**Servo camera tilt mount for multirotors**

**Who needs it and why**
- Small drone shops and workshops order from our catalogue. Their pilots want to swing the view from straight ahead to straight down in flight.
- The mount hangs under the aircraft and also carries the video transmitter.
- Volume: 300 a year.

**What it must do**
- Tilt to any angle over those 90°, end to end within 0.5 s, and hold it in flight.
- Keep the mount itself out of the picture.
- Let a workshop change the camera or a jammed servo with the mount still on the aircraft.

**Limits**
- Length 115 mm and width 70 mm, without antennas and loose leads.
- 50 mm deep from the plate at any working tilt.
- 130 g with camera, transmitter and antennas.

**Loads and surroundings**
- Hard landings of 20 g, and a 50 N knock on anything that stands out.
- Propeller vibration, sun, dry weather.

**What it must fit**
- Aircraft: flat plate, two M3 screws 32 mm apart, tightened to 0.5 N·m. The plate ends 13 mm in front of them. Servo outlet: 5 V, 1 A, three pins at 2.54 mm.
- Camera: 19 × 19 × 13 mm body, 10 g, two M2 threads in each side. The 15.6 mm lens barrel stands 11.5 mm out. A 2 mm cable leaves the back and may not bend under 6 mm radius.
- Transmitter: 33 × 34 × 19.6 mm, M2 threads on a 20 mm square in its base, camera socket in front, antenna sockets behind. Its case can reach 65 °C; the vents in its sides and the fan on top stay clear.
- The transmitter's USB-C port is in one side, its centre 0.8 mm above the base, and must take a plug with a 6.5 mm thick grip.

**Design reasoning**

**What the tilt really asks for**

The camera weighs 10 g, with its centre about 8 mm ahead of an axis near the back of its body. A printed housing of about 12 g sits close to that axis. Gravity therefore asks about 0.010 × 9.81 × 0.008 ≈ 0.001 N·m, and a 20 g landing about 0.02 N·m. A metal-geared micro servo gives 0.06 N·m steadily and 0.18 N·m at stall. It turns at 600°/s unloaded, so 90° takes 0.15 s. Torque is easy. The harder problems are cable bending, knocks, and fitting everything under the plate.

I measure x forward from the tilt axis and z away from the plate. The mount hangs, so z points at the ground.

**Transmitter behind, servo on the axis**

Stacking the camera below the transmitter would shorten the mount. But the transmitter with its tray and air gap takes 25.6 mm, and the swinging lens needs 41 mm, so the stack is 67 mm deep against 50 allowed. The transmitter goes behind the camera on a tray.

The servo could sit beside the transmitter and work through a pushrod. With 0.2 mm of play in the links, a 10 mm crank would let the picture shake by 0.2/10 rad, or 1.1°. I put the servo's output on the tilt axis instead. It then stands 11.6 mm out of its cheek, and the width over servo and pivot screw is 62.8 mm.

**A drum that takes the camera sideways**

The camera sits in a 33 mm drum between two cheeks. The lens front is 22.5 mm from the axis and the cheek noses end at 16.5 mm, so everything fixed stays at least 6 mm behind the lens front from straight ahead to straight down.

Loading the camera from the rear would leave no room for a fixed cable grip right behind it. So the camera slides in from the end, along a slot that also passes the lens. A cap closes the end, and its tongue fills the slot. Two M2 × 8 screws through each end wall hold the camera. A 0.2 mm seam stays open between drum and cap, so the screws clamp the cap on the camera and not on the drum. The cost is that the camera body is part of the structure between drum and cap.

**Coupling and idle pivot**

The servo's double-arm horn lies in a pocket with 0.1 mm of play a side. Two thread-forming screws, 24 mm apart, hold it flat. At stall they see 180/24 = 7.5 N each, even if the pocket takes nothing. The horn gets no centre screw, because the far pivot already locates the drum along its axis. A jammed servo therefore pulls straight out at any angle.

At the other end an M3 screw clamps a flanged brass sleeve to a threaded insert in the cap. The sleeve turns in a reamed 5 mm bore with 0.08 mm of play. It has 3.6 mm between flange and screw head, where the cheek is 3.2 mm thick, so the screw can be tight while the joint stays free.

**Where neutral goes**

At servo neutral the lens stands at 45°, midway through the working range. The spline has 21 teeth, so the nearest tooth can be 8.6° off. A 180° servo still goes at least 90 − 45 − 8.6 = 36° past each end. The flight controller sets the limits; there are no hard stops. The lens corner sweeps a 23.6 mm radius and the rounded bridge edge lies 24.5 mm from the axis, so the lens clears the frame if the limits are set wrong.

**The frame: one print**

At 300 a year, a mould with slides for the fork, tunnel and servo pocket is hard to justify. Milled aluminium in the same shape breaks the mass limit: the printed frame, sparsely filled inside, is estimated at 26 g, and its full 32 cm³ in metal would weigh 32 × 2.7 = 86 g, taking the total from 115 to 175 g. I print frame, drum and cap in PETG. It softens near 80 °C; PLA does so near 60 °C, below what the transmitter's case can reach.

The frame prints lying on its thin cheek, so the layers run from tray to nose. Standing on the tray's end, bending of the cheeks or the tray would pull layers apart. The price is support under the thick cheek, the screw wells' walls and the cable post.

The pivot holds the drum sideways, so the 4 mm cheek takes a side knock alone. Reckoned from the well's wall, 26.1 mm behind the axis, that is 50 × 26.1/(33 × 4²/6) = 15 MPa. The 3 mm tray is worse. A 50 N pull at the transmitter's rear edge has a 37 mm lever to the frame's rear and gives about 29 MPa, allowing for the cable channel. PETG stands about 45 MPa along the layers when cold and solid, and less near 65 °C.

**Bolting plastic to a plate**

An M3 screw at 0.5 N·m pulls about 0.5/(0.2 × 0.003) = 830 N. Under a 5.5 mm head, PETG would see 830/14.7 = 57 MPa and creep. Two turned brass sleeves carry this load straight to the plate, and their 7 mm flanges nip the frame by 0.1 mm. The screws go in through 6 mm holes in the bridge and down wells that are open to the rear. The floor ends 13.8 mm ahead of the screws, just past the plate's edge, so the space between drum and aircraft stays open for the camera cable.

**Keeping the transmitter cool and reachable**

Four coned bosses hold it 3 mm off the tray. The USB port's centre is then 3.8 mm up, and a 6.5 mm grip clears the tray by 0.5 mm. Its screws come from the plate side with sunk heads, so changing the transmitter means unbolting the mount.

**Two cables, one of them moving**

The camera cable flexes only between two slit silicone sleeves, one between the jaws of drum and cap and one in a forked post on the floor. The grips squeeze each 4 mm sleeve to 3.6 mm. Two guides of 6 mm radius behind the jaws keep the cable's centre at 7 mm. The free loop is 60 mm long, about 14 more than the lens needs when it looks straight down. I estimate its tightest bend at 6.8 mm. It can bow about 10 mm out of the drum towards the aircraft, which must leave that space free ahead of the plate.

The servo lead runs in a groove under the servo, where a cable tie takes any pull. It goes through a 9 × 4.2 mm eye into the tunnel and then along a shallow channel under the transmitter. The eye passes the 7.9 mm plug.

**Assembly and repair**

Pivot sleeve and mount sleeves go in first, then the servo's plug and lead, then the transmitter. The drum is filled and closed on the bench. Its cable is plugged in before it enters the fork from the front. The pivot screw follows, then the servo, held at neutral by a tester. Machine screws carry a dry locking patch, because liquid locker cracks PETG.

For repair, cut the tie and take out two ear screws, and the servo comes away on its lead. The pivot screw frees the drum. With the fork empty, both plugs can be drawn out, and four side screws free the camera.

**Check against the brief**

- Tilt range: met, with at least 36° to spare at each end.
- Speed: met, 0.15 s unloaded.
- Holding: the weight is covered under power, 0.02 N·m in a 20 g landing against 0.06; cable drag and vibration are to be tested. There is no brake, so the drum can drift with power off.
- Clear picture: met, by 6 mm.
- Length: met, 102 mm from antenna plugs to lens at the worst tilt.
- Width: met, 62.8 mm.
- Depth: met, 41 mm.
- Mass: about 115 g, estimated; to be weighed.
- 50 N knock: missed across the lens front, to be tested elsewhere. Cheek and tray hold on paper only cold and solid; with the sparse filling, and the tray at 65 °C, their strength has to be worked out, and whichever falls short made thicker or filled solid. A knock on the servo's case, 11.6 mm out of its cheek, isn't reckoned yet: its ears and their two screws need a sum before release. A knock across the lens front is the weak case: above 0.18/0.0225 = 8 N it drives the servo's gears backwards, and 50 N brings 50 × 0.0225 = 1.1 N·m, six times the stall torque. Before release the drive needs a sprung part that gives way below the stall torque and returns the lens to its angle, without letting the drum pull the camera cable tight, and gears and cable must then survive a 50 N knock on the lens front. The model still lacks this sprung part.
- Landing strength and vibration: to be tested.
- Cable bend: met at guides and fixed bend, 7 mm; the free loop is to be tested.
- Transmitter heat: fan and vents are clear, though the front vents face the frame 4 mm away; the tray at 65 °C in sun is to be tested.
- USB plug: met, by 0.5 mm.
- Aircraft fit: met at the plate and the servo outlet, 0.8 A at stall against 1 A; the room for the cable's bow ahead of the plate is to be tested on each aircraft.
- Repair on the aircraft: met for camera and servo.
- Dry weather: met; the open drum has no seals and would not suit rain.

design.py (build123d, millimetres) builds the pieces and their assembly, and ends with product, the parts list, where each made piece names the folder of its shop programs. Its other words: bodies: what moves as one, the first standing still; joins: how the copies of a body hold; joints: a tree, each at 0 in the pose drawn; cables: drawn only; order: each copy with the way it comes from, and how far; show: about six seconds of the product at work; part_of: the larger machine; in_place: wound, tied or threaded where it sits; yearly: how many are made in a year; spec: the ratings, loads, sizes and flows of such a product; drives: what moves each axis; tools: tool points with their payload. Part 1 of 2:

FILE: design.py
"""One-axis servo tilt mount for a drone's pilot-view camera, with its digital video kit fitted.

+x is forward, +y is left (the servo's side), and the tilt axis stands over the origin.
"""
import math

from build123d import *


# Frame
WIDTH = 48
NOSE_R = 16.5
AXIS_Z = 17.5
HEIGHT = AXIS_Z + NOSE_R
RIGHT_CHEEK = 4
LEFT_CHEEK = 13
FORK_RIGHT = RIGHT_CHEEK - WIDTH / 2
FORK_LEFT = WIDTH / 2 - LEFT_CHEEK
FRAME_REAR = -37.5
WINDOW_REAR = -19.5
FLOOR_FRONT = -18
TRAY_REAR = -73
WALL = 3  # tray, floor and bridge
TUNNEL_R = 2  # inside corners under the bridge
GUSSET = 6  # braces the thin right cheek on the floor
CHANNEL = (9, 0.6)  # in the tray; the servo's plug slides through it under the transmitter
LEAD_IN = 0.4  # chamfer at mouths and at edges on the printer's bed
PRINT_PLAY = 0.2  # a side, round a bought part in a printed pocket
TILT = 41  # lens above straight ahead
NEUTRAL = 45  # the same with the servo at neutral: midway between straight ahead and the ground, when it flies fan down

# Aircraft fixing: two M3 screws draw brass sleeves down on the aircraft's plate, so that no plastic bears their preload
MOUNT_X = -31.8
MOUNT_PITCH = 32
MOUNT_ACCESS = 6  # passes the head of an M3 cap screw, or a 5.5 standoff
MOUNT_HOLE = 3.4  # M3 clearance (ISO 273)
MOUNT_SINK = 4.4  # leads the screw's tip in
MOUNT_WELL = 7.4  # leads each screw from the bridge down to its sleeve, and is open to the rear only
MOUNT_WALL = 2  # between a well and the tunnel
MOUNT_PAD_Z = 5  # the well's floor
MOUNT_BORE = 5  # reamed
MOUNT_PRESS = 0.03
MOUNT_NIP = 0.1  # the flange presses that floor by this much when the sleeve lands on the plate
WELL_FRONT = MOUNT_X + MOUNT_WELL / 2 + MOUNT_WALL
TUNNEL_W = MOUNT_PITCH - MOUNT_WELL - 2 * MOUNT_WALL  # between the wells
MOUNTS = [(MOUNT_X, side * MOUNT_PITCH / 2) for side in (-1, 1)]

# Servo, micro size 23 x 11.5 x 24; its z runs along the output from the face of the ears that is seated
SERVO_L = 23
SERVO_W = 11.5
SERVO_AXIS = 5.2  # output from the front end
SERVO_MID = SERVO_AXIS - SERVO_L / 2
SERVO_OUT = 11.6  # stands out of the left cheek
SERVO_BEVEL = (5, 3)  # at the front end of its base
SERVO_BASE = -18
SERVO_TOP = 2.5
SERVO_COLLAR = 6
SERVO_SEAT_Y = WIDTH / 2 + SERVO_OUT + SERVO_BASE
EAR_SPAN = 32
EAR_PITCH = 28
EAR_T = 2
EAR_PILOT = 1.7  # for 2.2 thread-forming screws
EAR_XS = (SERVO_MID - EAR_PITCH / 2, SERVO_MID + EAR_PITCH / 2)
SPLINE_D = 4.8  # 21-tooth micro servo spline with an M2 thread
SPLINE_TEETH = 21
SPLINE_TOP = SERVO_COLLAR + 3.6
SPLINE_CHAMFER = 0.4
SPLINE_GRIP = 0.02  # a side; the nylon horn is a tight push fit
HORN_HUB = 7
HORN_ROOT = 5
HORN_TIP = 4
HORN_ARM = 12  # axis to the outer hole of each arm
HORN_T = 1.5
HORN_H = 4.1
HORN_SOCKET = 3.1
HORN_END = 0.4  # clear over the spline's tip, so that only the pivot sets the drum's end float
HORN_TOP = SPLINE_TOP + HORN_END + HORN_H - HORN_SOCKET
HORN_LEAN = math.degrees(math.asin((HORN_ROOT - HORN_TIP) / 2 / HORN_ARM))
HORN_ANGLE = 90  # from the lens; its screws go into the solid walls either side of the camera
HORN_SCREW = (1.7, 6)  # thread-forming
HORN_HOLE = 1.8  # the two outer holes are opened for them
WIRE = 1
LEAD_EXIT = SERVO_BASE + 3.4
GROOVE_Z = 6.4  # the servo lead's groove in the left cheek; it leaves a wall's thickness under the servo
GROOVE_W = 4.2
GROOVE_DEPTH = 1.6
GROOVE_FRONT = 6
EYE_L = 9  # through the cheek at the groove's end; it passes the servo's plug
EYE_REAR = FLOOR_FRONT - EYE_L
TIE_X = -10  # a tie binds the lead to a web in the groove's floor
CABLE_TIE_BUNDLE = 3.3  # lead and web
CABLE_TIE_W = 2.5
CABLE_TIE_T = 1
CABLE_TIE_HEAD_L = 5
CABLE_TIE_HEAD_W = 4.7
CABLE_TIE_HEAD_H = 3.6

# Camera, micro format 19 x 19 with M2 side threads; its z runs along the lens from the tilt axis
CAMERA = 19
CAMERA_Y = -5.1
CAMERA_FRONT = 11
CAMERA_BACK = -2
CAMERA_SCREWS = [(6, -4), (6, 4)]  # along the lens and across it, in each side
CAMERA_THREAD = 4
LENS_THREAD = 12  # M12 x 0.5 lens mount
LENS_REAR = 4
LENS_D = 15.6
LENS_FRONT = 22.5
LENS_DISH = 11.6
GLASS_D = 6
CAMERA_CABLE = 2

# The camera's cable is gripped in a silicone sleeve on the drum and in another on the frame, and flexes only between them
CABLE_SLEEVE_D = 4
CABLE_SLEEVE_L = 4
GRIP_D = 3.6  # squeezes the sleeve's wall by a fifth
GRIP_W = 7  # of the two jaws behind the camera
GRIP_OPEN = 0.3  # each jaw stops this short of the cable's centre, so that they never meet
GRIP_FRONT = CAMERA_BACK - PRINT_PLAY
GRIP_REAR = CAMERA_BACK - CABLE_SLEEVE_L
GUIDE_R = 6  # two curved walls behind the jaws; on them the cable bends at 3.5 diameters
GUIDE_T = 2
GUIDE_ARC = 135  # degrees
GUIDE_X = GRIP_REAR - PRINT_PLAY
GUIDE_Y = CAMERA_CABLE / 2 + PRINT_PLAY + GUIDE_R
CLIP = (3.6, 8)  # a forked post on the frame's floor: along the cable and across it
CLIP_MOUTH = 3
CLIP_PRONG = 3.3  # above the cable's centre
CLIP_TURN = 45  # degrees to the left: the loop then curls across the tunnel, and the plug has room to come out
CLIP_BEND = 7  # radius of the cable's fixed bend from the plug to the post
CLIP_RUN = 1.5  # straight, between plug and bend

# Drum and cap; their x runs along the lens, their z along the tilt axis from the camera's middle to the right
RIGHT_GAP = 0.4  # set by the pivot sleeve's flange
LEFT_GAP = 0.6  # takes up the errors of the three prints
DRUM_LEFT = CAMERA_Y - FORK_LEFT + LEFT_GAP
CAP_FACE = CAMERA_Y - FORK_RIGHT - RIGHT_GAP
CAP_T = 2.4
CAP_BACK = CAP_FACE - CAP_T
CAP_SEAM = 0.2  # stays open, so that the cap's screws clamp its spigot on the camera
DRUM_RIGHT = CAP_BACK - CAP_SEAM
POCKET = CAMERA + 2 * PRINT_PLAY
POCKET_FRONT = CAMERA_FRONT + PRINT_PLAY
POCKET_REAR = -4.5  # behind this the drum is open between its two ends, for cable and air
POCKET_LIP = 3  # its side walls end round
TONGUE_REACH = 1  # its hollow end stands this much nearer the lens than the slot's round end
TONGUE_END = 3.5  # its two tips stop where they are two beads thick
HORN_FLOOR = CAMERA_Y - SERVO_SEAT_Y + HORN_TOP
HORN_PLAY = 0.1  # a side; the pocket centres the horn
HORN_PILOT = 1.3
HORN_PILOT_DEPTH = HORN_SCREW[1] - HORN_T + 1
HORN_PILOTS = [(0, side * HORN_ARM) for side in (-1, 1)]
SCREW_SEAT = CAP_FACE - 0.2  # heads of the camera's screws, either side of its middle
M2_CLEAR = 2.4
M2_HEAD = 2.24 * 2  # ISO 10642
M2_SINK = 4.6
INSERT_D = 4  # M3 heat-set insert
INSERT_L = 4

# Idle pivot: a flanged sleeve, screwed tight to the cap, turns in the right cheek
PIVOT_BORE = 5  # reamed
PIVOT_PLAY = 0.08
PIVOT_FLOAT = 0.2  # along the axis, at the flange and again at the screw's head
SLEEVE_D = PIVOT_BORE - PIVOT_PLAY
SLEEVE_BORE = 3.1
SLEEVE_L = RIGHT_CHEEK + RIGHT_GAP + PIVOT_FLOAT
SLEEVE_CHAMFER = 0.3
FLANGE_D = 7
FLANGE_T = 1
FLANGE_SEAT = FLANGE_T - RIGHT_GAP + PIVOT_FLOAT

# The mount sleeves have the same flange, and come from the same bar
MOUNT_SLEEVE_D = MOUNT_BORE + MOUNT_PRESS
MOUNT_SLEEVE_L = FLANGE_T + MOUNT_PAD_Z - MOUNT_NIP

# Transmitter; its z runs up from the underside of its case
VTX_L = 33
VTX_W = 34
VTX_H = 19.6
VTX_X = -58
VTX_BOSS = 3  # air gap over the tray; the 6.5 grip of a USB Type-C plug clears the tray by 0.5
VTX_FOOT = 9.6  # of each coned boss
VTX_Z = WALL + VTX_BOSS
VTX_HOLES = 20  # M2 on the 20 x 20 stack pattern
VTX_SUNK = 1  # its screws' heads under the tray's face
VTX_WALL = 1.2
VTX_INSIDE = (VTX_L - 2 * VTX_WALL, VTX_W - 2 * VTX_WALL)
VTX_POST = 4
VENTS = 12
VENT_PITCH = 2.2
VENT_W = 1
VENT_Z = 12.1
VENT_SLIT = 0.7
FOOT_RIB = 0.8  # the case's lower edge is ribbed at the pitch of the vents
GRILLE_IN = 7
GRILLE_OUT = 12.3
GRILLE_SPOKE = 3.6
BOARD_T = 1
MAIN_BOARD_Z = 2.4
RADIO_BOARD_Z = 6.7
CHIP = 13
CHIP_T = 1.2
PAD_T = 1
SINK_Z = 11.3
FAN_D = 25
FAN_BLADES = 19
FAN_T = 2.7
FAN_GAP = 3.3  # under the blades
FAN_LEAN = 30
FAN_HUB = 13
FAN_WIRE = 0.5
SINK_FINS = 32
USB_X = -1
USB = (8.9, 3.2, 7)  # USB-C socket: width, height, depth
POWER_X = 9.6
POWER = (6, 3, 4)  # JST SH four-way socket: width, height, depth
VIDEO = (11, 2.6, 4)  # camera cable's socket: width, height, depth
VIDEO_PLUG = 3.7  # stands out of its socket
SOCKET_WALL = 0.4
COAX_PITCH = 22
COAX_Z = 9.5
MMCX_D = 3.6  # MMCX socket
MMCX_PIN = 2.4
COAX_OUT = 2.6  # case to the line of the plug's tail
COAX_TAIL = 9
COAX = 1.2

STEM_D = 3.6
STEM_L = 88
COLLAR_D = 5.6
COLLAR_L = 2.6
HEAD_D = 14.8
HEAD_TIP = 14
HEAD_L = 14
HEAD_R = 3
TAIL_Z = 3
ANTENNAS = [(-111.5, -56, 225), (-101, -42, 249)]  # tail and heading
PLUG = (14, 7.9, 2.6)  # three-way servo socket
PLUG_PITCH = 2.54
PLUG_GRIP = (4.5, 0.3)  # raised band at its wire end
PLUG_MOUTH = (-79.3, -84.4)
PLUG_HEADING = -10
PLUG_DIP = 48

# Ways of the cables
GROOVE_Y = WIDTH / 2 - GROOVE_DEPTH + 0.55 * WIRE
IN_CHANNEL = WALL - CHANNEL[1] + 0.7
ON_FLOOR = 0.7
LEAD_IN_CHEEK = [(7.4, 31.6, 16.7), (8.8, 30, 14.8), (8.2, 27.8, 12.7), (4.3, 25.9, 8.9), (0.5, 24.4, 6.4),
                 *[(TIE_X + s, GROOVE_Y, GROOVE_Z) for s in (4, 0, -4, -8)], (-21.5, 21.6, GROOVE_Z), (-23.2, 17.5, GROOVE_Z),
                 (-23.9, 12.5, GROOVE_Z), (-26.5, 9.2, 6), (-31.5, 8.6, 5.6)]
LEAD_TWIST = (-36, 7.4, 4.8)  # from on edge to flat
LEAD_OUTSIDE = [(-40, 4.8, 4), (-43.5, 2.7, 3.6),
                (-48, 1.2, IN_CHANNEL), (-60, -0.8, IN_CHANNEL), (-72, -2.7, IN_CHANNEL), (-82, -5.2, 2.8), (-92, -6, 2),
                (-109, -4.5, ON_FLOOR), (-121, -4.7, ON_FLOOR), (-131, -8, ON_FLOOR), (-139.5, -17, ON_FLOOR), (-144.5, -27, ON_FLOOR),
                (-144, -36, ON_FLOOR), (-138, -44.5, ON_FLOOR), (-123.5, -57.5, ON_FLOOR), (-113, -66.5, ON_FLOOR), (-109, -70, 1.2),
                (-103, -74.5, 5.5), (-99, -78, 11), (-94, -81.2, 14)]
COAX_WAYS = [[(-78, -25, 15.1), (-81, -31.5, 11), (-88, -39, 4.8), (-98.5, -44, 1), (-105, -48.5, ON_FLOOR + 0.2)],
             [(-79.5, -10, 12.1), (-81.5, -20, 10.8), (-85.5, -28, 7.5), (-94.8, -35.2, 4)]]
CAMERA_LOOP = [((-21.2, -7.9, 17.2), (-0.5, 0, 1.1)), ((-22.1, -1.5, 26.2), (0.2, 0.8, 0.3)), ((-20.6, 7.8, 23.6), (0, 0.6, -0.7)),
               ((-22.6, 9.8, 15.4), (-0.5, -0.2, -1))]

ON_BASE = (Align.CENTER, Align.CENTER, Align.MIN)
UNDER = (Align.CENTER, Align.CENTER, Align.MAX)
FROM_FRONT = (Align.CENTER, Align.MIN, Align.MIN)

# The camera cable's socket, the centre of its fixed bend, and the post that holds its sleeve (x along the cable)
VIDEO_AT = Location((VTX_X + VTX_L / 2 - 0.2, 0, VTX_Z + MAIN_BOARD_Z + BOARD_T), (0, 0, 90))
BEND_AT = VIDEO_AT * Location((CLIP_BEND, -VIDEO_PLUG - CLIP_RUN, VIDEO[1] / 2), (0, 0, -90))
CLIP_AT = BEND_AT * Rot(0, 0, CLIP_TURN) * Pos(CABLE_SLEEVE_L / 2, -CLIP_BEND)


def across(y):
    """A sketch plane at y, with x forward and its second axis up; it extrudes to the right."""
    return Plane.XZ.offset(-y)


def make_frame():
    with BuildPart() as frame:
        with BuildSketch(across(WIDTH / 2)):
            with Locations((0, AXIS_Z)):
                Circle(NOSE_R)
                Rectangle(-FRAME_REAR, 2 * NOSE_R, align=(Align.MAX, Align.CENTER))
            with Locations((TRAY_REAR, 0)):
                Rectangle(FLOOR_FRONT - TRAY_REAR, WALL, align=(Align.MIN, Align.MIN))
        extrude(amount=WIDTH)

        # The fork for the drum, and the window behind it
        with BuildSketch(across(FORK_LEFT)):
            with Locations((FLOOR_FRONT, 0)):
                Rectangle(NOSE_R - FLOOR_FRONT + 1, HEIGHT, align=(Align.MIN, Align.MIN))
            with Locations((WINDOW_REAR, WALL)):
                Rectangle(-WINDOW_REAR, HEIGHT, align=(Align.MIN, Align.MIN))
        extrude(amount=FORK_LEFT - FORK_RIGHT, mode=Mode.SUBTRACT)

        # Cable tunnel under the bridge: as wide as the fork in front, and open to the rear between the screws' wells
        for right, left, rear in ((FORK_RIGHT, FORK_LEFT, WELL_FRONT), (-TUNNEL_W / 2, TUNNEL_W / 2, FRAME_REAR)):
            with BuildSketch(Plane.YZ.offset(rear)):
                with Locations(((left + right) / 2, HEIGHT / 2)):
                    RectangleRounded(left - right, HEIGHT - 2 * WALL, TUNNEL_R)
            extrude(amount=WINDOW_REAR - rear, mode=Mode.SUBTRACT)

        # The bridge's lower front edge is round, where the camera's cable may brush it
        with BuildSketch(across(FORK_LEFT)):
            with Locations((WINDOW_REAR - TUNNEL_R, HEIGHT - WALL + TUNNEL_R)):
                Rectangle(TUNNEL_R, 2 * TUNNEL_R, align=(Align.MIN, Align.MAX))
                Circle(TUNNEL_R, mode=Mode.SUBTRACT)
        extrude(amount=FORK_LEFT - FORK_RIGHT, mode=Mode.SUBTRACT)

        # Gusset from the right cheek to the floor, in front of the well
        with BuildSketch(Plane.YZ.offset(FLOOR_FRONT)):
            with Locations((FORK_RIGHT, WALL)):
                Polygon((0, 0), (GUSSET, 0), (0, GUSSET), align=None)
        extrude(amount=WELL_FRONT - FLOOR_FRONT)

        # Channel for the servo's lead
        with BuildSketch(Plane.YZ.offset(TRAY_REAR)):
            with Locations((0, WALL)):
                Rectangle(*CHANNEL, align=(Align.CENTER, Align.MAX))
        extrude(amount=FRAME_REAR - TRAY_REAR, mode=Mode.SUBTRACT)

        # The camera cable's sleeve is pressed down into a forked post
        with BuildSketch(Plane(CLIP_AT).offset(CLIP_PRONG)):
            SlotOverall(CLIP[1], CLIP[0], rotation=90)
        extrude(amount=WALL - CLIP_AT.position.Z - CLIP_PRONG)
        with BuildSketch(Plane(CLIP_AT * Location(Plane.YZ))):
            Circle(GRIP_D / 2)
            Rectangle(CLIP_MOUTH, CLIP_PRONG, align=(Align.CENTER, Align.MIN))
            with Locations((0, CLIP_PRONG)):
                Trapezoid(CABLE_SLEEVE_D + LEAD_IN, CLIP_PRONG / 2, 60, rotation=180, align=(Align.CENTER, Align.MIN))
        extrude(amount=CLIP[0], both=True, mode=Mode.SUBTRACT)

        # Servo: a pocket for the ears, a window for the gear cover, and two pilot holes
        with BuildSketch(across(WIDTH / 2)):
            with Locations((SERVO_MID, AXIS_Z)):
                Rectangle(EAR_SPAN + 2 * PRINT_PLAY, SERVO_W + 2 * PRINT_PLAY)
        extrude(amount=WIDTH / 2 - SERVO_SEAT_Y, mode=Mode.SUBTRACT)
        with BuildSketch(across(SERVO_SEAT_Y)):
            with Locations((SERVO_MID, AXIS_Z)):
                Rectangle(SERVO_L + 2 * PRINT_PLAY, SERVO_W + 2 * PRINT_PLAY)
            with Locations(*[(x, AXIS_Z) for x in EAR_XS]):
                Circle(EAR_PILOT / 2)
        extrude(amount=SERVO_SEAT_Y - FORK_LEFT, mode=Mode.SUBTRACT)

        # The servo lead lies in a groove under the servo and goes through an eye into the tunnel
        for length, depth in ((GROOVE_FRONT - EYE_REAR, GROOVE_DEPTH), (EYE_L, (WIDTH - TUNNEL_W) / 2)):
            with BuildSketch(across(WIDTH / 2)):
                with Locations((EYE_REAR, GROOVE_Z)):
                    RectangleRounded(length, GROOVE_W, 1, align=(Align.MIN, Align.CENTER))
            extrude(amount=depth, mode=Mode.SUBTRACT)
        outer = frame.faces().filter_by(Axis.Y).sort_by(Axis.Y)[-1]
        chamfer(outer.inner_wires().edges(), LEAD_IN)

        # A curved slot leads the lead's tie round a web in the groove's floor
        with BuildSketch(Plane.YZ.offset(TIE_X)):
            with Locations((WIDTH / 2 - GROOVE_DEPTH, GROOVE_Z)):
                Circle(CABLE_TIE_BUNDLE / 2 + CABLE_TIE_T + 1)
                Circle(CABLE_TIE_BUNDLE / 2, mode=Mode.SUBTRACT)
        extrude(amount=(CABLE_TIE_W + 1) / 2, both=True, mode=Mode.SUBTRACT)

        # Bore for the pivot sleeve, and the seat of its flange
        with Locations(Location((0, FORK_RIGHT, AXIS_Z), (-90, 0, 0))):
            CounterBoreHole(PIVOT_BORE / 2, FLANGE_D / 2 + 2 * PRINT_PLAY, FLANGE_SEAT, RIGHT_CHEEK)
            with Locations((0, 0, -FLANGE_SEAT)):
                CounterSinkHole(PIVOT_BORE / 2, PIVOT_BORE / 2 + SLEEVE_CHAMFER, 1, 90)

        # Aircraft screws: access through the bridge
        with Locations(Plane.XY.offset(HEIGHT)), Locations(*MOUNTS):
            Hole(MOUNT_ACCESS / 2, WALL)

        # Their wells, and the bores for their sleeves
        with BuildSketch(Plane.XY.offset(MOUNT_PAD_Z)):
            with Locations(*MOUNTS):
                Circle(MOUNT_WELL / 2)
                Rectangle(MOUNT_X - FRAME_REAR, MOUNT_WELL, align=(Align.MAX, Align.CENTER))
        extrude(amount=HEIGHT - WALL - MOUNT_PAD_Z, mode=Mode.SUBTRACT)
        with Locations(Plane.XY.offset(MOUNT_PAD_Z)), Locations(*MOUNTS):
            CounterSinkHole(MOUNT_BORE / 2, MOUNT_BORE / 2 + SLEEVE_CHAMFER, MOUNT_PAD_Z, 90)

        # Four coned bosses hold the hot transmitter off the tray; its screws are sunk from below
        with Locations((VTX_X, 0, WALL)):
            with GridLocations(VTX_HOLES, VTX_HOLES, 2, 2):
                Cone(VTX_FOOT / 2, M2_SINK / 2, VTX_BOSS, align=ON_BASE)
        with Locations(Location((VTX_X, 0, VTX_SUNK), (180, 0, 0))):
            with GridLocations(VTX_HOLES, VTX_HOLES, 2, 2):
                CounterSinkHole(M2_CLEAR / 2, M2_SINK / 2, VTX_Z, 90)
    return frame.part


def horn_outline(play=0):
    """Hub and tapered arms of the servo's double horn, the arms along x."""
    root, tip = HORN_ROOT / 2 + play, HORN_TIP / 2 + play
    s, c = math.sin(math.radians(HORN_LEAN)), math.cos(math.radians(HORN_LEAN))
    with BuildSketch(mode=Mode.PRIVATE) as outline:
        Circle(HORN_HUB / 2 + play)
        with PolarLocations(0, 2):
            Polygon((root * s, -root * c), (HORN_ARM + tip * s, -tip * c), (HORN_ARM + tip * s, tip * c), (root * s, root * c), align=None)
        with PolarLocations(HORN_ARM, 2):
            Circle(tip)
    return outline.sketch


def make_drum():
    with BuildPart() as drum:
        with Locations((0, 0, DRUM_LEFT)):
            Cylinder(NOSE_R, DRUM_RIGHT - DRUM_LEFT, align=ON_BASE)

        # The horn lies in a close pocket, and a screw through each arm holds it flat on the pocket's floor
        with BuildSketch(Plane.XY.offset(DRUM_LEFT)):
            add(horn_outline(HORN_PLAY), rotation=HORN_ANGLE)
        extrude(amount=HORN_FLOOR - DRUM_LEFT, mode=Mode.SUBTRACT)
        chamfer(drum.faces().sort_by(Axis.Z)[0].edges(), LEAD_IN)
        with Locations(*[(x, y, HORN_FLOOR) for x, y in HORN_PILOTS]):
            Cylinder(HORN_PILOT / 2, HORN_PILOT_DEPTH, align=ON_BASE, mode=Mode.SUBTRACT)

        # Pocket for the 19 x 19 camera, open to the right end and to the whole rear
        with BuildSketch(Plane.XY.offset(-CAMERA / 2)):
            with Locations((POCKET_FRONT, 0)):
                Rectangle(2 * NOSE_R, POCKET, align=(Align.MAX, Align.CENTER))
            with Locations((POCKET_REAR, 0)):
                Rectangle(NOSE_R, 2 * NOSE_R, align=(Align.MAX, Align.CENTER))
        extrude(amount=DRUM_RIGHT + CAMERA / 2, mode=Mode.SUBTRACT)
        fillet(drum.edges().filter_by(Axis.Z).filter_by_position(Axis.X, POCKET_REAR - 0.1, POCKET_REAR + 0.1), POCKET_LIP)

        # Lens opening, and the slot along which the lens slides in
        with BuildSketch(Plane.YZ):
            Circle(POCKET / 2)
            Rectangle(POCKET, DRUM_RIGHT, align=(Align.CENTER, Align.MIN))
        extrude(amount=NOSE_R, mode=Mode.SUBTRACT)
        with BuildSketch(Plane.YZ):  # lead-in for the camera and the cap
            with Locations((0, DRUM_RIGHT)):
                Trapezoid(POCKET + 2 * LEAD_IN, 2 * LEAD_IN, 45, rotation=180, align=(Align.CENTER, Align.MIN))
        extrude(amount=NOSE_R, both=True, mode=Mode.SUBTRACT)

        # The cable's two guides open like a bell in the plane of the tilt; air passes behind them to the camera's back
        with BuildSketch(Plane.XY.offset(-CAMERA / 2)):
            for side in (-1, 1):
                with BuildLine() as middle:
                    CenterArc((GUIDE_X, side * GUIDE_Y), GUIDE_R - GUIDE_T / 2, -90 * side, -GUIDE_ARC * side)
                SlotArc(middle.edge(), GUIDE_T)
            with Locations((GUIDE_X, 0)):
                Rectangle(NOSE_R, 2 * NOSE_R, align=(Align.MIN, Align.CENTER), mode=Mode.SUBTRACT)
        extrude(amount=DRUM_RIGHT + CAMERA / 2)
        chamfer(drum.edges().group_by(Axis.Z)[-1].filter_by_position(Axis.X, -NOSE_R, GUIDE_X - LEAD_IN), LEAD_IN)

        # Lower jaw for the cable's sleeve
        with Locations((GUIDE_X, 0, -CAMERA / 2)):
            Box(GRIP_FRONT - GUIDE_X, GRIP_W, CAMERA / 2 - GRIP_OPEN, align=(Align.MIN, Align.CENTER, Align.MIN))
        chamfer(drum.edges(Select.LAST).filter_by(Axis.Y).group_by(Axis.Z)[-1].sort_by(Axis.X)[-1], LEAD_IN)
        with BuildSketch(Plane.YZ.offset(GUIDE_X)):
            Circle(GRIP_D / 2)
        extrude(amount=GRIP_FRONT - GUIDE_X, mode=Mode.SUBTRACT)

        # The camera's left screws
        with Locations(*[Location((x, y, -SCREW_SEAT), (180, 0, 0)) for x, y in CAMERA_SCREWS]):
            CounterSinkHole(M2_CLEAR / 2, M2_SINK / 2, SCREW_SEAT, 90)
    return drum.part


def make_drum_cap():
    wide = POCKET - 2 * PRINT_PLAY
    with BuildPart() as cap:
        with Locations((0, 0, CAP_BACK)):
            Cylinder(NOSE_R, CAP_T, align=ON_BASE)
        chamfer(cap.edges().group_by(Axis.Z)[-1], LEAD_IN)

        # The spigot keys into the drum's pocket and bears on the camera
        with BuildSketch(Plane.XY.offset(CAP_BACK)):
            with Locations((POCKET_REAR, 0)):
                Rectangle(2 * NOSE_R, wide, align=(Align.MIN, Align.CENTER))
            Circle(NOSE_R, mode=Mode.INTERSECT)
        extrude(amount=CAMERA / 2 - CAP_BACK)

        # Upper jaw: the cap's screws draw it down on the cable's sleeve
        with Locations((GRIP_REAR, 0, GRIP_OPEN)):
            Box(GRIP_FRONT - GRIP_REAR, GRIP_W, CAP_BACK - GRIP_OPEN, align=(Align.MIN, Align.CENTER, Align.MIN))
        chamfer(cap.edges().group_by(Axis.Z)[0].filter_by(Axis.Y), LEAD_IN)
        with BuildSketch(Plane.YZ.offset(GRIP_REAR)):
            Circle(GRIP_D / 2)
        extrude(amount=GRIP_FRONT - GRIP_REAR, mode=Mode.SUBTRACT)

        # The tongue closes the drum's slot up to the lens
        with BuildSketch(Plane.XY.offset(CAMERA / 2)):
            with Locations((POCKET_FRONT, 0)):
                Rectangle(NOSE_R, wide, align=(Align.MIN, Align.CENTER))
            Circle(NOSE_R, mode=Mode.INTERSECT)
        extrude(amount=TONGUE_END - CAMERA / 2)
        with BuildSketch(Plane.YZ.offset(POCKET_FRONT)):
            with Locations((0, -TONGUE_REACH)):
                Circle(POCKET / 2)
        extrude(amount=NOSE_R, mode=Mode.SUBTRACT)

        # Hole for the pivot's insert, and the camera's right screws
        with Locations((0, 0, CAP_FACE)):
            CounterSinkHole(INSERT_D / 2, INSERT_D / 2 + LEAD_IN, CAP_FACE - CAMERA / 2, 90)
        with Locations(*[(x, y, SCREW_SEAT) for x, y in CAMERA_SCREWS]):
            CounterSinkHole(M2_CLEAR / 2, M2_SINK / 2, SCREW_SEAT - CAMERA / 2, 90)
    return cap.part


def make_pivot_sleeve():
    """The flange is the shim between drum and cheek; the body is the journal."""
    with BuildPart() as sleeve:
        Cylinder(FLANGE_D / 2, FLANGE_T, align=ON_BASE)
        Cylinder(SLEEVE_D / 2, SLEEVE_L, align=ON_BASE)
        chamfer(sleeve.edges().group_by(Axis.Z)[-1], SLEEVE_CHAMFER)
        Cylinder(SLEEVE_BORE / 2, SLEEVE_L, align=ON_BASE, mode=Mode.SUBTRACT)
    return sleeve.part


def make_mount_sleeve():
    """An aircraft screw's head bears on the flange, and the other end on the aircraft's plate."""
    with BuildPart() as sleeve:
        Cylinder(FLANGE_D / 2, FLANGE_T, align=ON_BASE)
        Cylinder(MOUNT_SLEEVE_D / 2, MOUNT_SLEEVE_L, align=ON_BASE)
        chamfer(sleeve.edges().group_by(Axis.Z)[-1], SLEEVE_CHAMFER)
        with Locations(Rot(180, 0, 0)):
            CounterSinkHole(MOUNT_HOLE / 2, MOUNT_SINK / 2, MOUNT_SLEEVE_L, 90)
    return sleeve.part


# ---------------------------------------------------------------- bought: the servo

def spline_outline(play=0):
    """The output's 21 teeth."""
    with BuildSketch(mode=Mode.PRIVATE) as outline:
        Polygon(*[tuple(Vector(SPLINE_D / 2 + play - 0.25 * (k % 2), 0).rotate(Axis.Z, 180 * k / SPLINE_TEETH))[:2]
                  for k in range(2 * SPLINE_TEETH)], align=None)
    return outline.sketch


def make_servo_case():
    with BuildPart() as case:
        with BuildSketch(Plane.XY.offset(SERVO_BASE)):
            with Locations((SERVO_MID, 0)):
                RectangleRounded(SERVO_L, SERVO_W, 0.8)
        extrude(amount=SERVO_TOP - SERVO_BASE)
        fillet(case.edges().group_by(Axis.Z)[0], 0.6)
        with BuildSketch(Plane.XZ):
            with Locations((SERVO_AXIS, SERVO_BASE)):
                Polygon((0, 0), (0, SERVO_BEVEL[1]), (-SERVO_BEVEL[0], 0), align=None)
        extrude(amount=SERVO_W, both=True, mode=Mode.SUBTRACT)
        with BuildSketch(Plane.XY.offset(SERVO_BASE + 4.5), Plane.XY.offset(-EAR_T - 2)):  # seams of base and gear cover
            with Locations((SERVO_MID, 0)):
                Rectangle(SERVO_L + 1, SERVO_W + 1)
                RectangleRounded(SERVO_L - 0.5, SERVO_W - 0.5, 0.55, mode=Mode.SUBTRACT)
        extrude(amount=0.3, mode=Mode.SUBTRACT)
        with BuildSketch():
            with Locations((SERVO_MID, 0)):
                RectangleRounded(EAR_SPAN, SERVO_W, 1)
            with Locations(*[(x, 0) for x in EAR_XS]):
                Circle(1.15, mode=Mode.SUBTRACT)
        extrude(amount=-EAR_T)
        with BuildSketch(Plane.XY.offset(SERVO_TOP)):  # covers of the output wheel and the wheel before it
            Circle(SERVO_AXIS - 0.1)
            with Locations((-SERVO_AXIS - 0.8, 0)):
                Circle(2.8)
        extrude(amount=SERVO_COLLAR - SERVO_TOP)
        with Locations((0, 0, SERVO_COLLAR)):
            Hole(SPLINE_D / 2 + 0.03, SERVO_COLLAR)
        with Locations((SERVO_MID, 0, SERVO_BASE + 3.4)):  # the four sunk screws of the base
            with GridLocations(SERVO_L - 3.6, SERVO_W - 3.6, 2, 2):
                Cylinder(1.15, 3.4, align=UNDER, mode=Mode.SUBTRACT)
                Cylinder(0.95, 0.7, align=UNDER)
                with Locations((0, 0, -0.7)):
                    Box(1.3, 0.3, 0.8, mode=Mode.SUBTRACT)
                    Box(0.3, 1.3, 0.8, mode=Mode.SUBTRACT)
        with Locations((SERVO_AXIS, 0, LEAD_EXIT)):
            Box(2, 3 * WIRE + 0.6, WIRE + 0.6, mode=Mode.SUBTRACT)
    return case.part


def make_servo_output():
    with BuildPart() as output:
        with Locations((0, 0, 0.05)):
            Cylinder(SPLINE_D / 2, SERVO_COLLAR + 0.3, align=ON_BASE)
        with BuildSketch(Plane.XY.offset(SERVO_COLLAR)):
            add(spline_outline())
        extrude(amount=SPLINE_TOP - SERVO_COLLAR)
        with Locations((0, 0, SPLINE_TOP)):
            Cone(SPLINE_D / 2 + SPLINE_TOP, SPLINE_D / 2 - SPLINE_CHAMFER, SPLINE_TOP + SPLINE_CHAMFER, align=UNDER, mode=Mode.INTERSECT)
        with Locations((0, 0, SPLINE_TOP)):
            Hole(1, 4.5)
    return output.part


def make_servo_horn():
    """The drum's pivot keeps it on the spline. It takes no centre screw, so a jammed servo pulls straight out of it."""
    low = HORN_TOP - HORN_H
    with BuildPart() as horn:
        with BuildSketch(Plane.XY.offset(HORN_TOP)):
            add(horn_outline())
            with PolarLocations(HORN_ARM, 2):
                Circle(HORN_HOLE / 2, mode=Mode.SUBTRACT)
                with Locations(*[(-2 * k, 0) for k in (1, 2, 3)]):
                    Circle(0.5, mode=Mode.SUBTRACT)
        extrude(amount=-HORN_T)
        with Locations((0, 0, low)):
            Cylinder(HORN_HUB / 2, HORN_H, align=ON_BASE)
        with BuildSketch(Plane.XY.offset(low)):
            add(spline_outline(-SPLINE_GRIP))
        extrude(amount=HORN_SOCKET, mode=Mode.SUBTRACT)
        with Locations((0, 0, HORN_TOP)):
            Hole(1.1, HORN_T)
    return horn.part


def make_servo_plug():
    """The mouth is at x = 0 and the wires come in from -x."""
    length, width, thick = PLUG
    with BuildPart() as plug:
        Box(length, width, thick, align=(Align.MAX, Align.CENTER, Align.MIN))
        chamfer(plug.edges().filter_by(Axis.X).group_by(Axis.Z)[0], 0.6)  # the key
        with Locations((-length, 0, 0)):
            Box(PLUG_GRIP[0], width - 1.2, PLUG_GRIP[1], align=(Align.MIN, Align.CENTER, Align.MAX))
        with GridLocations(0, PLUG_PITCH, 1, 3):
            with Locations((-1, 0, thick / 2)):
                Box(length, 1.7, 1.6, align=(Align.MAX, Align.CENTER, Align.CENTER), mode=Mode.SUBTRACT)
            with Locations((0, 0, thick / 2)):
                Box(3, 1, 1, mode=Mode.SUBTRACT)
            with Locations((-4.6, 0, thick)):
                Box(2, 1.6, 1.2, mode=Mode.SUBTRACT)  # window for the contact's barb
                with Locations((-2.8, -0.7), (-2.8, 0.7)):
                    Box(3.6, 0.2, 1.2, mode=Mode.SUBTRACT)  # slits either side of the tongue that locks it
    return plug.part


def make_plug_contact():
    with BuildPart() as contact:
        Box(10, 1.7, 1.6, align=(Align.MAX, Align.CENTER, Align.CENTER))
        Box(12, 0.7, 0.7, mode=Mode.SUBTRACT)  # takes a 0.64 square pin
        with Locations((-3.6, 0, 0.8)):
            Box(1.6, 1.3, 0.35, align=ON_BASE)
    return contact.part


# ---------------------------------------------------------------- bought: the camera

def make_camera_shell():
    with BuildPart() as shell:
        with BuildSketch():
            RectangleRounded(CAMERA, CAMERA, 1.5)
        extrude(amount=CAMERA_FRONT)
        chamfer(shell.edges().group_by(Axis.Z)[-1], 0.5)
        Box(CAMERA - 2, CAMERA - 2, 2.5, align=ON_BASE, mode=Mode.SUBTRACT)
        Cylinder(LENS_THREAD / 2, CAMERA_FRONT, align=ON_BASE, mode=Mode.SUBTRACT)
        for side in (-1, 1):
            with Locations(*[Location((side * CAMERA / 2, y, z), (0, 90 * side, 0)) for z, y in CAMERA_SCREWS]):
                Hole(1, CAMERA_THREAD)
    return shell.part


def make_camera_back():
    with BuildPart() as back:
        with BuildSketch():
            RectangleRounded(CAMERA, CAMERA, 1.5)
        extrude(amount=CAMERA_BACK)
        chamfer(back.edges().group_by(Axis.Z)[0], 0.5)
        with Locations((0, 0, -1.2)):
            Box(CAMERA - 4, CAMERA - 4, 1.2, align=ON_BASE, mode=Mode.SUBTRACT)
        Hole(CAMERA_CABLE / 2 + 0.2, -CAMERA_BACK)
    return back.part


def make_camera_board():
    with BuildPart() as board:  # with the 1/1.8 inch sensor
        Box(CAMERA - 2, CAMERA - 2, BOARD_T, align=ON_BASE)
        with Locations((0, 0, BOARD_T)):
            Box(11, 9, 0.8, align=ON_BASE)
    return board.part


def make_lens_barrel():
    r, dish, thread = LENS_D / 2, LENS_DISH / 2, LENS_THREAD / 2
    with BuildPart() as barrel:
        with BuildSketch(Plane.XZ):
            Polygon((GLASS_D / 2, LENS_REAR), (thread, LENS_REAR), (thread, CAMERA_FRONT), (r - 0.3, CAMERA_FRONT), (r - 0.3, CAMERA_FRONT + 2),
                    (r, CAMERA_FRONT + 2.3), (r, LENS_FRONT - 4.6), (r - 0.3, LENS_FRONT - 4.3), (r - 0.3, LENS_FRONT - 0.4),
                    (r - 0.7, LENS_FRONT), (dish, LENS_FRONT), (dish - 0.2, LENS_FRONT - 0.5), (GLASS_D / 2, LENS_FRONT - 1.1), align=None)
        revolve(axis=Axis.Z)
    return barrel.part


def make_lens_glass():
    r, crown = GLASS_D / 2 - 0.02, LENS_FRONT - 0.4
    with BuildPart() as glass:
        with BuildSketch(Plane.XZ):
            with BuildLine():
                Polyline((0, crown), (0, LENS_REAR), (r, LENS_REAR), (r, crown - 0.7))
                TangentArc((0, crown), (r, crown - 0.7), tangent=(1, 0))
            make_face()
        revolve(axis=Axis.Z)
    return glass.part


# ---------------------------------------------------------------- bought: the transmitter and its antennas

def make_transmitter_case():
    span = (VENTS - 1) * VENT_PITCH + VENT_W
    with BuildPart() as case:
        with BuildSketch():
            RectangleRounded(VTX_L, VTX_W, 1.8)
        extrude(amount=VTX_H)
        fillet(case.edges().group_by(Axis.Z)[-1], 1.1)
        fillet(case.edges().group_by(Axis.Z)[0], 0.5)
        with BuildSketch():
            RectangleRounded(*VTX_INSIDE, 0.6)
        extrude(amount=VTX_H - 1, mode=Mode.SUBTRACT)

        # Twelve vents in each side
        with BuildSketch(Plane.XY.offset(VENT_Z)):
            with GridLocations(VENT_PITCH, VTX_W, VENTS, 2):
                Rectangle(VENT_W, 2 * VTX_WALL + 0.2)
            with GridLocations(VTX_L, VENT_PITCH, 2, VENTS):
                Rectangle(2 * VTX_WALL + 0.2, VENT_W)
            with GridLocations(0, VTX_INSIDE[1] - VENT_SLIT, 1, 2):
                Rectangle(span, VENT_SLIT)
        extrude(amount=VTX_H, mode=Mode.SUBTRACT)

        # Short ribs along the lower edge of the left and right sides
        with BuildSketch():
            with GridLocations(VENT_PITCH, VTX_W, VENTS, 2):
                Rectangle(VENT_W, 2 * VTX_WALL + 0.2)
        extrude(amount=FOOT_RIB, mode=Mode.SUBTRACT)

        # Grille: four curved slots between diagonal spokes
        with BuildSketch(Plane.XY.offset(VTX_H)) as grille:
            Circle(GRILLE_OUT)
            Circle(GRILLE_IN, mode=Mode.SUBTRACT)
            for angle in (45, -45):
                Rectangle(VTX_W, GRILLE_SPOKE, rotation=angle, mode=Mode.SUBTRACT)
            fillet(grille.vertices(), 0.8)
        extrude(amount=-1, mode=Mode.SUBTRACT)

        # Openings for the sockets
        top = MAIN_BOARD_Z + BOARD_T
        with Locations((USB_X, -VTX_W / 2, 0)):
            Box(USB[0] + 0.6, 3, MAIN_BOARD_Z + 0.3, align=ON_BASE, mode=Mode.SUBTRACT)
        with Locations((POWER_X, -VTX_W / 2, top)):
            Box(POWER[0] + 0.2, 3, POWER[1] + 0.1, align=ON_BASE, mode=Mode.SUBTRACT)
        with Locations((VTX_L / 2, 0, top)):
            Box(3, VIDEO[0] + 0.2, VIDEO[1] + 0.1, align=ON_BASE, mode=Mode.SUBTRACT)
        with BuildSketch(Plane.YZ.offset(-VTX_L / 2)):
            with Locations((-COAX_PITCH / 2, COAX_Z), (COAX_PITCH / 2, COAX_Z)):
                Circle(MMCX_D / 2 + 0.2)
        extrude(amount=VTX_WALL, mode=Mode.SUBTRACT)
    return case.part


def make_transmitter_base():
    with BuildPart() as base:
        with BuildSketch():
            RectangleRounded(*VTX_INSIDE, 0.6)
            with Locations((USB_X, -VTX_W / 2)):
                Rectangle(USB[0] + 0.6, 2 * USB[2] + 1, mode=Mode.SUBTRACT)
        extrude(amount=1)
        with GridLocations(VTX_HOLES, VTX_HOLES, 2, 2):
            Cylinder(VTX_POST / 2, SINK_Z, align=ON_BASE)
            Cylinder(1, 4.5, align=ON_BASE, mode=Mode.SUBTRACT)
    return base.part


def make_transmitter_board():
    with BuildPart() as board:
        with BuildSketch():
            RectangleRounded(VTX_INSIDE[0] - 0.4, VTX_INSIDE[1] - 0.4, 1)
            with GridLocations(VTX_HOLES, VTX_HOLES, 2, 2):
                Circle(VTX_POST / 2, mode=Mode.SUBTRACT)
        extrude(amount=BOARD_T)
    return board.part


def make_transmitter_chip():
    with BuildPart() as chip:  # video encoder below, radio above
        Box(CHIP, CHIP, CHIP_T, align=ON_BASE)
    return chip.part


def make_board_connector():
    with BuildPart() as connector:  # between the two boards
        Box(3, 14, RADIO_BOARD_Z - MAIN_BOARD_Z - BOARD_T, align=ON_BASE)
    return connector.part


def make_thermal_pad():
    with BuildPart() as pad:
        Box(CHIP, CHIP, PAD_T, align=ON_BASE)
    return pad.part


def make_heat_sink():
    with BuildPart() as sink:
        with BuildSketch(Plane.XY.offset(SINK_Z)):
            RectangleRounded(*VTX_INSIDE, 0.6)
            with Locations((FAN_HUB / 2 + 2.5, 0)):
                SlotOverall(4, 2, mode=Mode.SUBTRACT)  # for the fan's leads
        extrude(amount=VENT_Z - SINK_Z)
        with Locations((0, 0, RADIO_BOARD_Z + BOARD_T + CHIP_T + PAD_T)):
            Box(CHIP + 1, CHIP + 1, 2, align=ON_BASE)
        with BuildSketch(Plane.XY.offset(VENT_Z)):
            with PolarLocations(FAN_D / 2 + 0.6, SINK_FINS):
                Rectangle(10, 0.8, align=(Align.MIN, Align.CENTER))
            Rectangle(VTX_INSIDE[0] - 1.4, VTX_INSIDE[1] - 1.4, mode=Mode.INTERSECT)
        extrude(amount=VTX_H - 1.3 - VENT_Z)
    return sink.part


def make_fan_stator():
    with BuildPart() as stator:  # on a pedestal, so that air spreads under the blades
        Cylinder(FAN_HUB / 2, 0.8, align=ON_BASE)
        Cylinder(FAN_HUB / 2 - 1.5, FAN_GAP + FAN_T - 1.2, align=ON_BASE)
        with Locations((0, 0, FAN_GAP + FAN_T - 1.2)):
            Hole(0.78, FAN_T - 1)
    return stator.part


def make_fan_rotor():
    with BuildPart() as blade:
        with BuildSketch(Plane.YZ.offset(FAN_HUB / 2 - 0.8)):
            with Locations((0, FAN_GAP + FAN_T / 2)):
                Rectangle(0.4, FAN_T - 0.1, rotation=FAN_LEAN)
        extrude(amount=(FAN_D - FAN_HUB) / 2 + 0.7)
    with BuildPart() as rotor:
        with Locations((0, 0, FAN_GAP)):
            Cylinder(FAN_HUB / 2, FAN_T, align=ON_BASE)
        with PolarLocations(0, FAN_BLADES):
            add(blade.part)
        Cylinder(FAN_HUB / 2 - 1.2, FAN_GAP + FAN_T - 0.9, align=ON_BASE, mode=Mode.SUBTRACT)
        with Locations((0, 0, FAN_GAP + FAN_T)):
            Cylinder(0.75, FAN_T + 0.15, align=UNDER)
    return rotor.part


def make_usb_socket():
    width, height, depth = USB
    with BuildPart() as socket:
        with BuildSketch(Plane.XZ):
            SlotOverall(width, height)
        extrude(amount=-depth)
        with BuildSketch(Plane.XZ):
            SlotOverall(width - 0.6, height - 0.6)
        extrude(amount=-depth, mode=Mode.SUBTRACT)
    return socket.part


def make_usb_tongue():
    width, height, depth = USB
    with BuildPart() as tongue:
        with BuildSketch(across(depth)):
            SlotOverall(width - 0.6, height - 0.6)
        extrude(amount=1)
        with BuildSketch(across(depth)):
            Rectangle(6.7, 0.7)
        extrude(amount=depth - 0.6)
    return tongue.part


def board_socket(width, height, depth):
    """A socket that stands on z = 0 with its mouth at y = 0, facing -y."""
    with BuildPart() as socket:
        Box(width, depth, height, align=FROM_FRONT)
        with Locations((0, 0, SOCKET_WALL)):
            Box(width - 2 * SOCKET_WALL, depth - 1, height - 2 * SOCKET_WALL, align=FROM_FRONT, mode=Mode.SUBTRACT)
    return socket.part


def make_power_socket():
    with BuildPart() as socket:
        add(board_socket(*POWER))
        with Locations((0, 1, POWER[1] / 2)):
            with GridLocations(1, 0, 4, 1):
                Box(0.25, POWER[2] - 1.5, 0.5, align=FROM_FRONT)
    return socket.part


def make_video_socket():
    return board_socket(*VIDEO)


def make_video_plug():
    width, height, depth = VIDEO
    with BuildPart() as plug:
        with Locations((0, -3, SOCKET_WALL)):
            Box(width - 2 * SOCKET_WALL + 0.04, depth + 2, height - 2 * SOCKET_WALL, align=FROM_FRONT)
        with Locations((0, -VIDEO_PLUG, 0)):
            Box(width, 3, height, align=FROM_FRONT)
    return plug.part


def make_coax_socket():
    """MMCX, with its mouth at z = 0."""
    with BuildPart() as socket:
        Cylinder(MMCX_D / 2, VTX_WALL + 0.2, align=ON_BASE)
        with Locations((0, 0, VTX_WALL + 0.2)):
            Box(MMCX_D, MMCX_D, 2.8, align=ON_BASE)
        Cylinder(MMCX_PIN / 2, 3, align=ON_BASE, mode=Mode.SUBTRACT)
    return socket.part


def make_coax_plug():
    """Right-angle MMCX; its sleeved tail points along +x."""
    with BuildPart() as plug:
        Cylinder(MMCX_PIN / 2, 3, align=ON_BASE)
        Cylinder(MMCX_D / 2, 1, align=UNDER)
        with Locations((0, 0, -COAX_OUT)):
            Box(3.4, 3.4, 3.4)
        with Locations(Location((0, 0, -COAX_OUT), (0, 90, 0))):
            Cylinder(1.35, COAX_TAIL - 3, align=ON_BASE)
            with Locations((0, 0, COAX_TAIL - 3)):
                Cone(1.35, 0.85, 3, align=ON_BASE)
    return plug.part


def make_antenna():
    """Stem, collar and cap, along z from the tail."""
    with BuildPart() as antenna:
        with Locations((0, 0, STEM_L + COLLAR_L)):
            Cone(HEAD_D / 2, HEAD_TIP / 2, HEAD_L, align=ON_BASE)
        fillet(antenna.edges().filter_by(GeomType.CIRCLE), HEAD_R)
        with Locations((0, 0, STEM_L)):
            Cylinder(COLLAR_D / 2, COLLAR_L, align=ON_BASE)
        fillet(antenna.edges().group_by(Axis.Z)[0], 0.8)
        fillet(antenna.edges().filter_by(GeomType.CIRCLE).filter_by_position(Axis.Z, STEM_L + COLLAR_L, STEM_L + COLLAR_L).sort_by(SortBy.RADIUS)[0], 1.2)
        Cylinder(STEM_D / 2, STEM_L, align=ON_BASE)
        Cylinder(COAX / 2 + 0.1, 4, align=ON_BASE, mode=Mode.SUBTRACT)
    return antenna.part


# ---------------------------------------------------------------- bought: fasteners

def make_pivot_screw():
    with BuildPart() as screw:  # ISO 4762 M3 x 8
        Cylinder(2.75, 3, align=ON_BASE)
        fillet(screw.edges().group_by(Axis.Z)[-1], 0.3)
        Cylinder(1.5, 8, align=UNDER)
        with BuildSketch(Plane.XY.offset(3)):
            RegularPolygon(1.25, 6, major_radius=False)
        extrude(amount=-1.7, mode=Mode.SUBTRACT)
    return screw.part


def make_pivot_insert():
    with BuildPart() as insert:
        Cylinder(INSERT_D / 2, INSERT_L, align=UNDER)
        Hole(1.5)
    return insert.part


def make_sunk_screw():
    with BuildPart() as screw:  # ISO 10642 M2 x 8
        Cone(1, M2_HEAD / 2, M2_HEAD / 2 - 1, align=UNDER)
        Cylinder(1, 8, align=UNDER)
        with BuildSketch():
            RegularPolygon(0.65, 6, major_radius=False)
        extrude(amount=-0.9, mode=Mode.SUBTRACT)
    return screw.part


def pan_screw(d, length, head, high, point):
    with BuildPart() as screw:
        Cylinder(head / 2, high, align=ON_BASE)
        fillet(screw.edges().group_by(Axis.Z)[-1], high / 2)
        Cylinder(d / 2, length - point, align=UNDER)
        with Locations((0, 0, -length)):
            Cone(0.2, d / 2, point, align=ON_BASE)
        with Locations((0, 0, high)):
            Box(head / 2, 0.5, high, mode=Mode.SUBTRACT)
            Box(0.5, head / 2, high, mode=Mode.SUBTRACT)
    return screw.part


def make_horn_screw():
    return pan_screw(*HORN_SCREW, 3.2, 1.4, point=1.4)


def make_ear_screw():
    return pan_screw(2.2, 8, 4.2, 1.8, point=1.8)


def make_cable_sleeve():
    """A length of silicone tube, slit so that it goes over the cable from the side; it lies along x."""
    with BuildPart() as sleeve:
        with BuildSketch(Plane.YZ):
            Circle(CABLE_SLEEVE_D / 2)
            Circle(CAMERA_CABLE / 2, mode=Mode.SUBTRACT)
        extrude(amount=CABLE_SLEEVE_L / 2, both=True)
    return sleeve.part

def make_cable_tie():
    """Drawn tight round the servo's lead and the frame's web, which run along y, with its tail cut flush."""
    r = CABLE_TIE_BUNDLE / 2
    with BuildPart() as tie:
        with Locations((-r - CABLE_TIE_T / 2, 0, -r - CABLE_TIE_HEAD_H / 2)):
            Box(CABLE_TIE_HEAD_L, CABLE_TIE_HEAD_W, CABLE_TIE_HEAD_H)
            fillet(tie.edges().filter_by(Axis.Z), CABLE_TIE_HEAD_L / 5)
            fillet(tie.faces().sort_by(Axis.Z)[0].edges(), CABLE_TIE_T / 3)
            Box(CABLE_TIE_T * 2, CABLE_TIE_W + 0.6, CABLE_TIE_HEAD_H, mode=Mode.SUBTRACT)  # the slot for the tail
            Box(CABLE_TIE_T, CABLE_TIE_W, CABLE_TIE_HEAD_H)  # the tail, cut flush
        with BuildSketch(Plane.XZ):  # the strap leaves the head sideways and comes back down into it
            Circle(r + CABLE_TIE_T)
            with Locations((-(r + CABLE_TIE_T) / 2, -(r + CABLE_TIE_T) / 2)):
                Rectangle(r + CABLE_TIE_T, r + CABLE_TIE_T)
            Circle(r, mode=Mode.SUBTRACT)
            with Locations((-r / 2, -r / 2)):
                Rectangle(r, r, mode=Mode.SUBTRACT)
        extrude(amount=CABLE_TIE_W / 2, both=True)
    return tie.part


# ---------------------------------------------------------------- places

DRUM = Location((0, CAMERA_Y, AXIS_Z), (90, 0, TILT))
LENS = DRUM * Rot(0, 90, 0)
SERVO = Location((0, SERVO_SEAT_Y, AXIS_Z), (90, 0, 0))
HORN = SERVO * Rot(0, 0, TILT + HORN_ANGLE)
VTX = Pos(VTX_X, 0, VTX_Z)
FAN = VTX * Pos(0, 0, VENT_Z)
USB_AT = VTX * Pos(USB_X, -VTX_W / 2, MAIN_BOARD_Z - USB[1] / 2)
COAX_AT = [VTX * Location((-VTX_L / 2, side * COAX_PITCH / 2, COAX_Z), (0, 90, 0)) for side in (-1, 1)]
COAX_PLUGS = [place * Rot(0, 0, swivel) for place, swivel in zip(COAX_AT, (-90, -78))]
ANTENNA_RISE = math.degrees(math.asin((HEAD_D / 2 - TAIL_Z) / (STEM_L + COLLAR_L + HEAD_R)))
ANTENNA_AT = [Location((x, y, TAIL_Z), (0, 0, heading)) * Rot(0, 90 - ANTENNA_RISE, 0) for x, y, heading in ANTENNAS]
PLUG_AT = Location((*PLUG_MOUTH, 0), (0, 0, PLUG_HEADING)) * Rot(0, PLUG_DIP, 0)
TIE_AT = Location(Plane((TIE_X, WIDTH / 2 - GROOVE_DEPTH, GROOVE_Z), x_dir=(0, 0, -1), z_dir=(0, -1, 0)))
GRIP_AT = DRUM * Pos(CAMERA_BACK - CABLE_SLEEVE_L / 2, 0, 0)
SINK_DROP = (M2_SINK - M2_HEAD) / 2  # a countersunk head seats this far under the rim


def spot(place, x, y, z):
    """A point of a placed piece, in the product's frame."""
    return (place * Pos(x, y, z)).position


def way(points, bodies=()):
    """A cable's way through points; bodies names those of the first points, and the rest are on the frame."""
    points = [Vector(p) for p in points]
    steps = [(b - a).normalized() for a, b in zip(points, points[1:])]
    heads = [steps[0], *[(a + b).normalized() for a, b in zip(steps, steps[1:])], steps[-1]]
    return [[bodies[k] if k < len(bodies) else "frame", [round(v, 2) for v in p], [round(v, 3) for v in h]]
            for k, (p, h) in enumerate(zip(points, heads))]


def servo_wire(k):
    """Wire k (-1, 0, 1) of the flat lead: out of the servo, through the tie, the eye and the tunnel, under the transmitter, and over the floor to its plug."""
    on_edge = [spot(SERVO, SERVO_AXIS + s, 0, LEAD_EXIT) for s in (-0.9, -0.1)] + LEAD_IN_CHEEK
    rolls = [90] * len(on_edge) + [45] + [0] * len(LEAD_OUTSIDE)
    points = []
    for (_, at, head), roll in zip(way(on_edge + [LEAD_TWIST] + LEAD_OUTSIDE), rolls):
        level = Vector(0, 0, 1).cross(Vector(head)).normalized()
        points.append(Vector(at) + level.rotate(Axis((0, 0, 0), head), roll) * k * WIRE)
    return way(points + [spot(PLUG_AT, s - PLUG[0], k * PLUG_PITCH, PLUG[2] / 2) for s in (0, 1.6, 3)])


def fan_wire(k):
    """Wire k (-1, 1) from the fan's stator, through the heat sink, to the upper board."""
    x, y, drop = FAN_HUB / 2, k * FAN_WIRE * 0.6, VENT_Z - RADIO_BOARD_Z - BOARD_T
    return way([spot(FAN, x + out, y, z) for out, z in ((0, 0.5), (0.9, 0.45), (2.4, -0.4), (3, -2), (3, -drop))])


def coax(k):
    """From the tail of plug k to the stem of antenna k."""
    start = [spot(COAX_PLUGS[k], COAX_TAIL + s, 0, -COAX_OUT) for s in (0, 1)]
    return way(start + COAX_WAYS[k] + [spot(ANTENNA_AT[k], 0, 0, s) for s in (-1.5, 1, 3.5)])


def camera_cable():
    """From the camera through the drum's sleeve, round the free loop, through the post's sleeve, and round the fixed bend to its plug."""
    on_drum = [spot(LENS, 0, 0, z) for z in (-0.1, GRIP_REAR)]
    in_post = [spot(CLIP_AT, s * CABLE_SLEEVE_L / 2, 0, 0) for s in (1, -1)]
    to_plug = [spot(VIDEO_AT, 0, -VIDEO_PLUG - s, VIDEO[1] / 2) for s in (CLIP_RUN, 0)]
    loop = [["frame", list(at), [round(v, 3) for v in Vector(head).normalized()]] for at, head in CAMERA_LOOP]
    return way(on_drum, ("drum", "drum")) + loop + way(in_post) + way(to_plug)


if __name__ == "__main__":
    sunk, ear_screw, board, chip = make_sunk_screw(), make_ear_screw(), make_transmitter_board(), make_transmitter_chip()
    coax_socket, coax_plug, antenna, contact = make_coax_socket(), make_coax_plug(), make_antenna(), make_plug_contact()
    mount_sleeve, horn_screw, cable_sleeve = make_mount_sleeve(), make_horn_screw(), make_cable_sleeve()
    assembly = Compound(children=[
        Location() * make_frame(),  # Frame-1
        *[Location((x, y, MOUNT_PAD_Z + FLANGE_T), (180, 0, 0)) * mount_sleeve for x, y in MOUNTS],  # Mount sleeve
        DRUM * make_drum(),  # Drum-1
        DRUM * make_drum_cap(),  # Drum cap-1
        DRUM * Pos(0, 0, CAP_FACE) * make_pivot_insert(),  # Pivot insert-1
        DRUM * Pos(0, 0, CAP_FACE) * make_pivot_sleeve(),  # Pivot sleeve-1
        DRUM * Pos(0, 0, CAP_FACE + SLEEVE_L) * make_pivot_screw(),  # Pivot screw-1
        SERVO * make_servo_case(),  # Servo case-1
        HORN * make_servo_output(),  # Servo output-1
        HORN * make_servo_horn(),  # Servo horn-1
        *[DRUM * Location((x, y, HORN_FLOOR - HORN_T), (180, 0, 0)) * horn_screw for x, y in HORN_PILOTS],  # Horn screw
        *[SERVO * Location((x, 0, -EAR_T), (180, 0, 0)) * ear_screw for x in EAR_XS],  # Ear screw
        TIE_AT * make_cable_tie(),  # Cable tie-1
        PLUG_AT * make_servo_plug(),  # Servo plug-1
        *[PLUG_AT * Pos(-1, k * PLUG_PITCH, PLUG[2] / 2) * contact for k in (-1, 0, 1)],  # Plug contact
        LENS * make_camera_shell(),  # Camera shell-1
        LENS * make_camera_back(),  # Camera back-1
        LENS * make_camera_board(),  # Camera board-1
        LENS * make_lens_barrel(),  # Lens barrel-1
        LENS * make_lens_glass(),  # Lens glass-1
        *[DRUM * Rot(flip, 0, 0) * Pos(x, y, SCREW_SEAT - SINK_DROP) * sunk for flip in (180, 0) for x, y in CAMERA_SCREWS],  # Camera screw
        *[place * cable_sleeve for place in (GRIP_AT, CLIP_AT)],  # Cable sleeve
        VTX * make_transmitter_case(),  # Transmitter case-1
        VTX * make_transmitter_base(),  # Transmitter base-1
        *[VTX * Pos(0, 0, z) * board for z in (MAIN_BOARD_Z, RADIO_BOARD_Z)],  # Transmitter board
        *[VTX * Pos(0, 0, z + BOARD_T) * chip for z in (MAIN_BOARD_Z, RADIO_BOARD_Z)],  # Transmitter chip
        VTX * Pos(-VTX_HOLES / 2, 0, MAIN_BOARD_Z + BOARD_T) * make_board_connector(),  # Board connector-1
        VTX * Pos(0, 0, RADIO_BOARD_Z + BOARD_T + CHIP_T) * make_thermal_pad(),  # Thermal pad-1
        VTX * make_heat_sink(),  # Heat sink-1
        FAN * make_fan_stator(),  # Fan stator-1
        FAN * make_fan_rotor(),  # Fan rotor-1
        USB_AT * make_usb_socket(),  # USB socket-1
        USB_AT * make_usb_tongue(),  # USB tongue-1
        VTX * Pos(POWER_X, 0.6 - VTX_W / 2, MAIN_BOARD_Z + BOARD_T) * make_power_socket(),  # Power socket-1
        VIDEO_AT * make_video_socket(),  # Video socket-1
        VIDEO_AT * make_video_plug(),  # Video plug-1
        *[place * coax_socket for place in COAX_AT],  # Coax socket
        *[place * coax_plug for place in COAX_PLUGS],  # Coax plug
        *[place * antenna for place in ANTENNA_AT],  # Antenna
        *[Location((VTX_X, 0, VTX_SUNK + SINK_DROP), (180, 0, 0)) * at * sunk for at in GridLocations(VTX_HOLES, VTX_HOLES, 2, 2)],  # Transmitter screw
    ])

KNOCK = 50  # newtons
PRINTED = "#2b3150 plastic"
SERVO_UNIT = "hobby servo, digital micro 12 g, metal gears 320:1, 180 deg, 4.8 to 6 V, 0.8 A, 0.18 N m"
PLUG_UNIT = "servo plug, 3-way 2.54 mm, 3 A"
CAMERA_UNIT = "digital FPV camera, micro 19 x 19, 1080p, with lens"
VTX_UNIT = "digital video transmitter 5.8 GHz with fan, 9 to 26 V"
CAMERA_PARTS = ["Camera shell-1", "Camera back-1", "Camera board-1", "Lens barrel-1", "Lens glass-1"]
VTX_PARTS = ["Transmitter case-1", "Transmitter base-1", "Transmitter board-1", "Transmitter board-2", "Transmitter chip-1",
             "Transmitter chip-2", "Board connector-1", "Thermal pad-1", "Heat sink-1", "Fan stator-1", "Fan rotor-1",
             "USB socket-1", "USB tongue-1", "Power socket-1", "Video socket-1", "Coax socket-1", "Coax socket-2"]
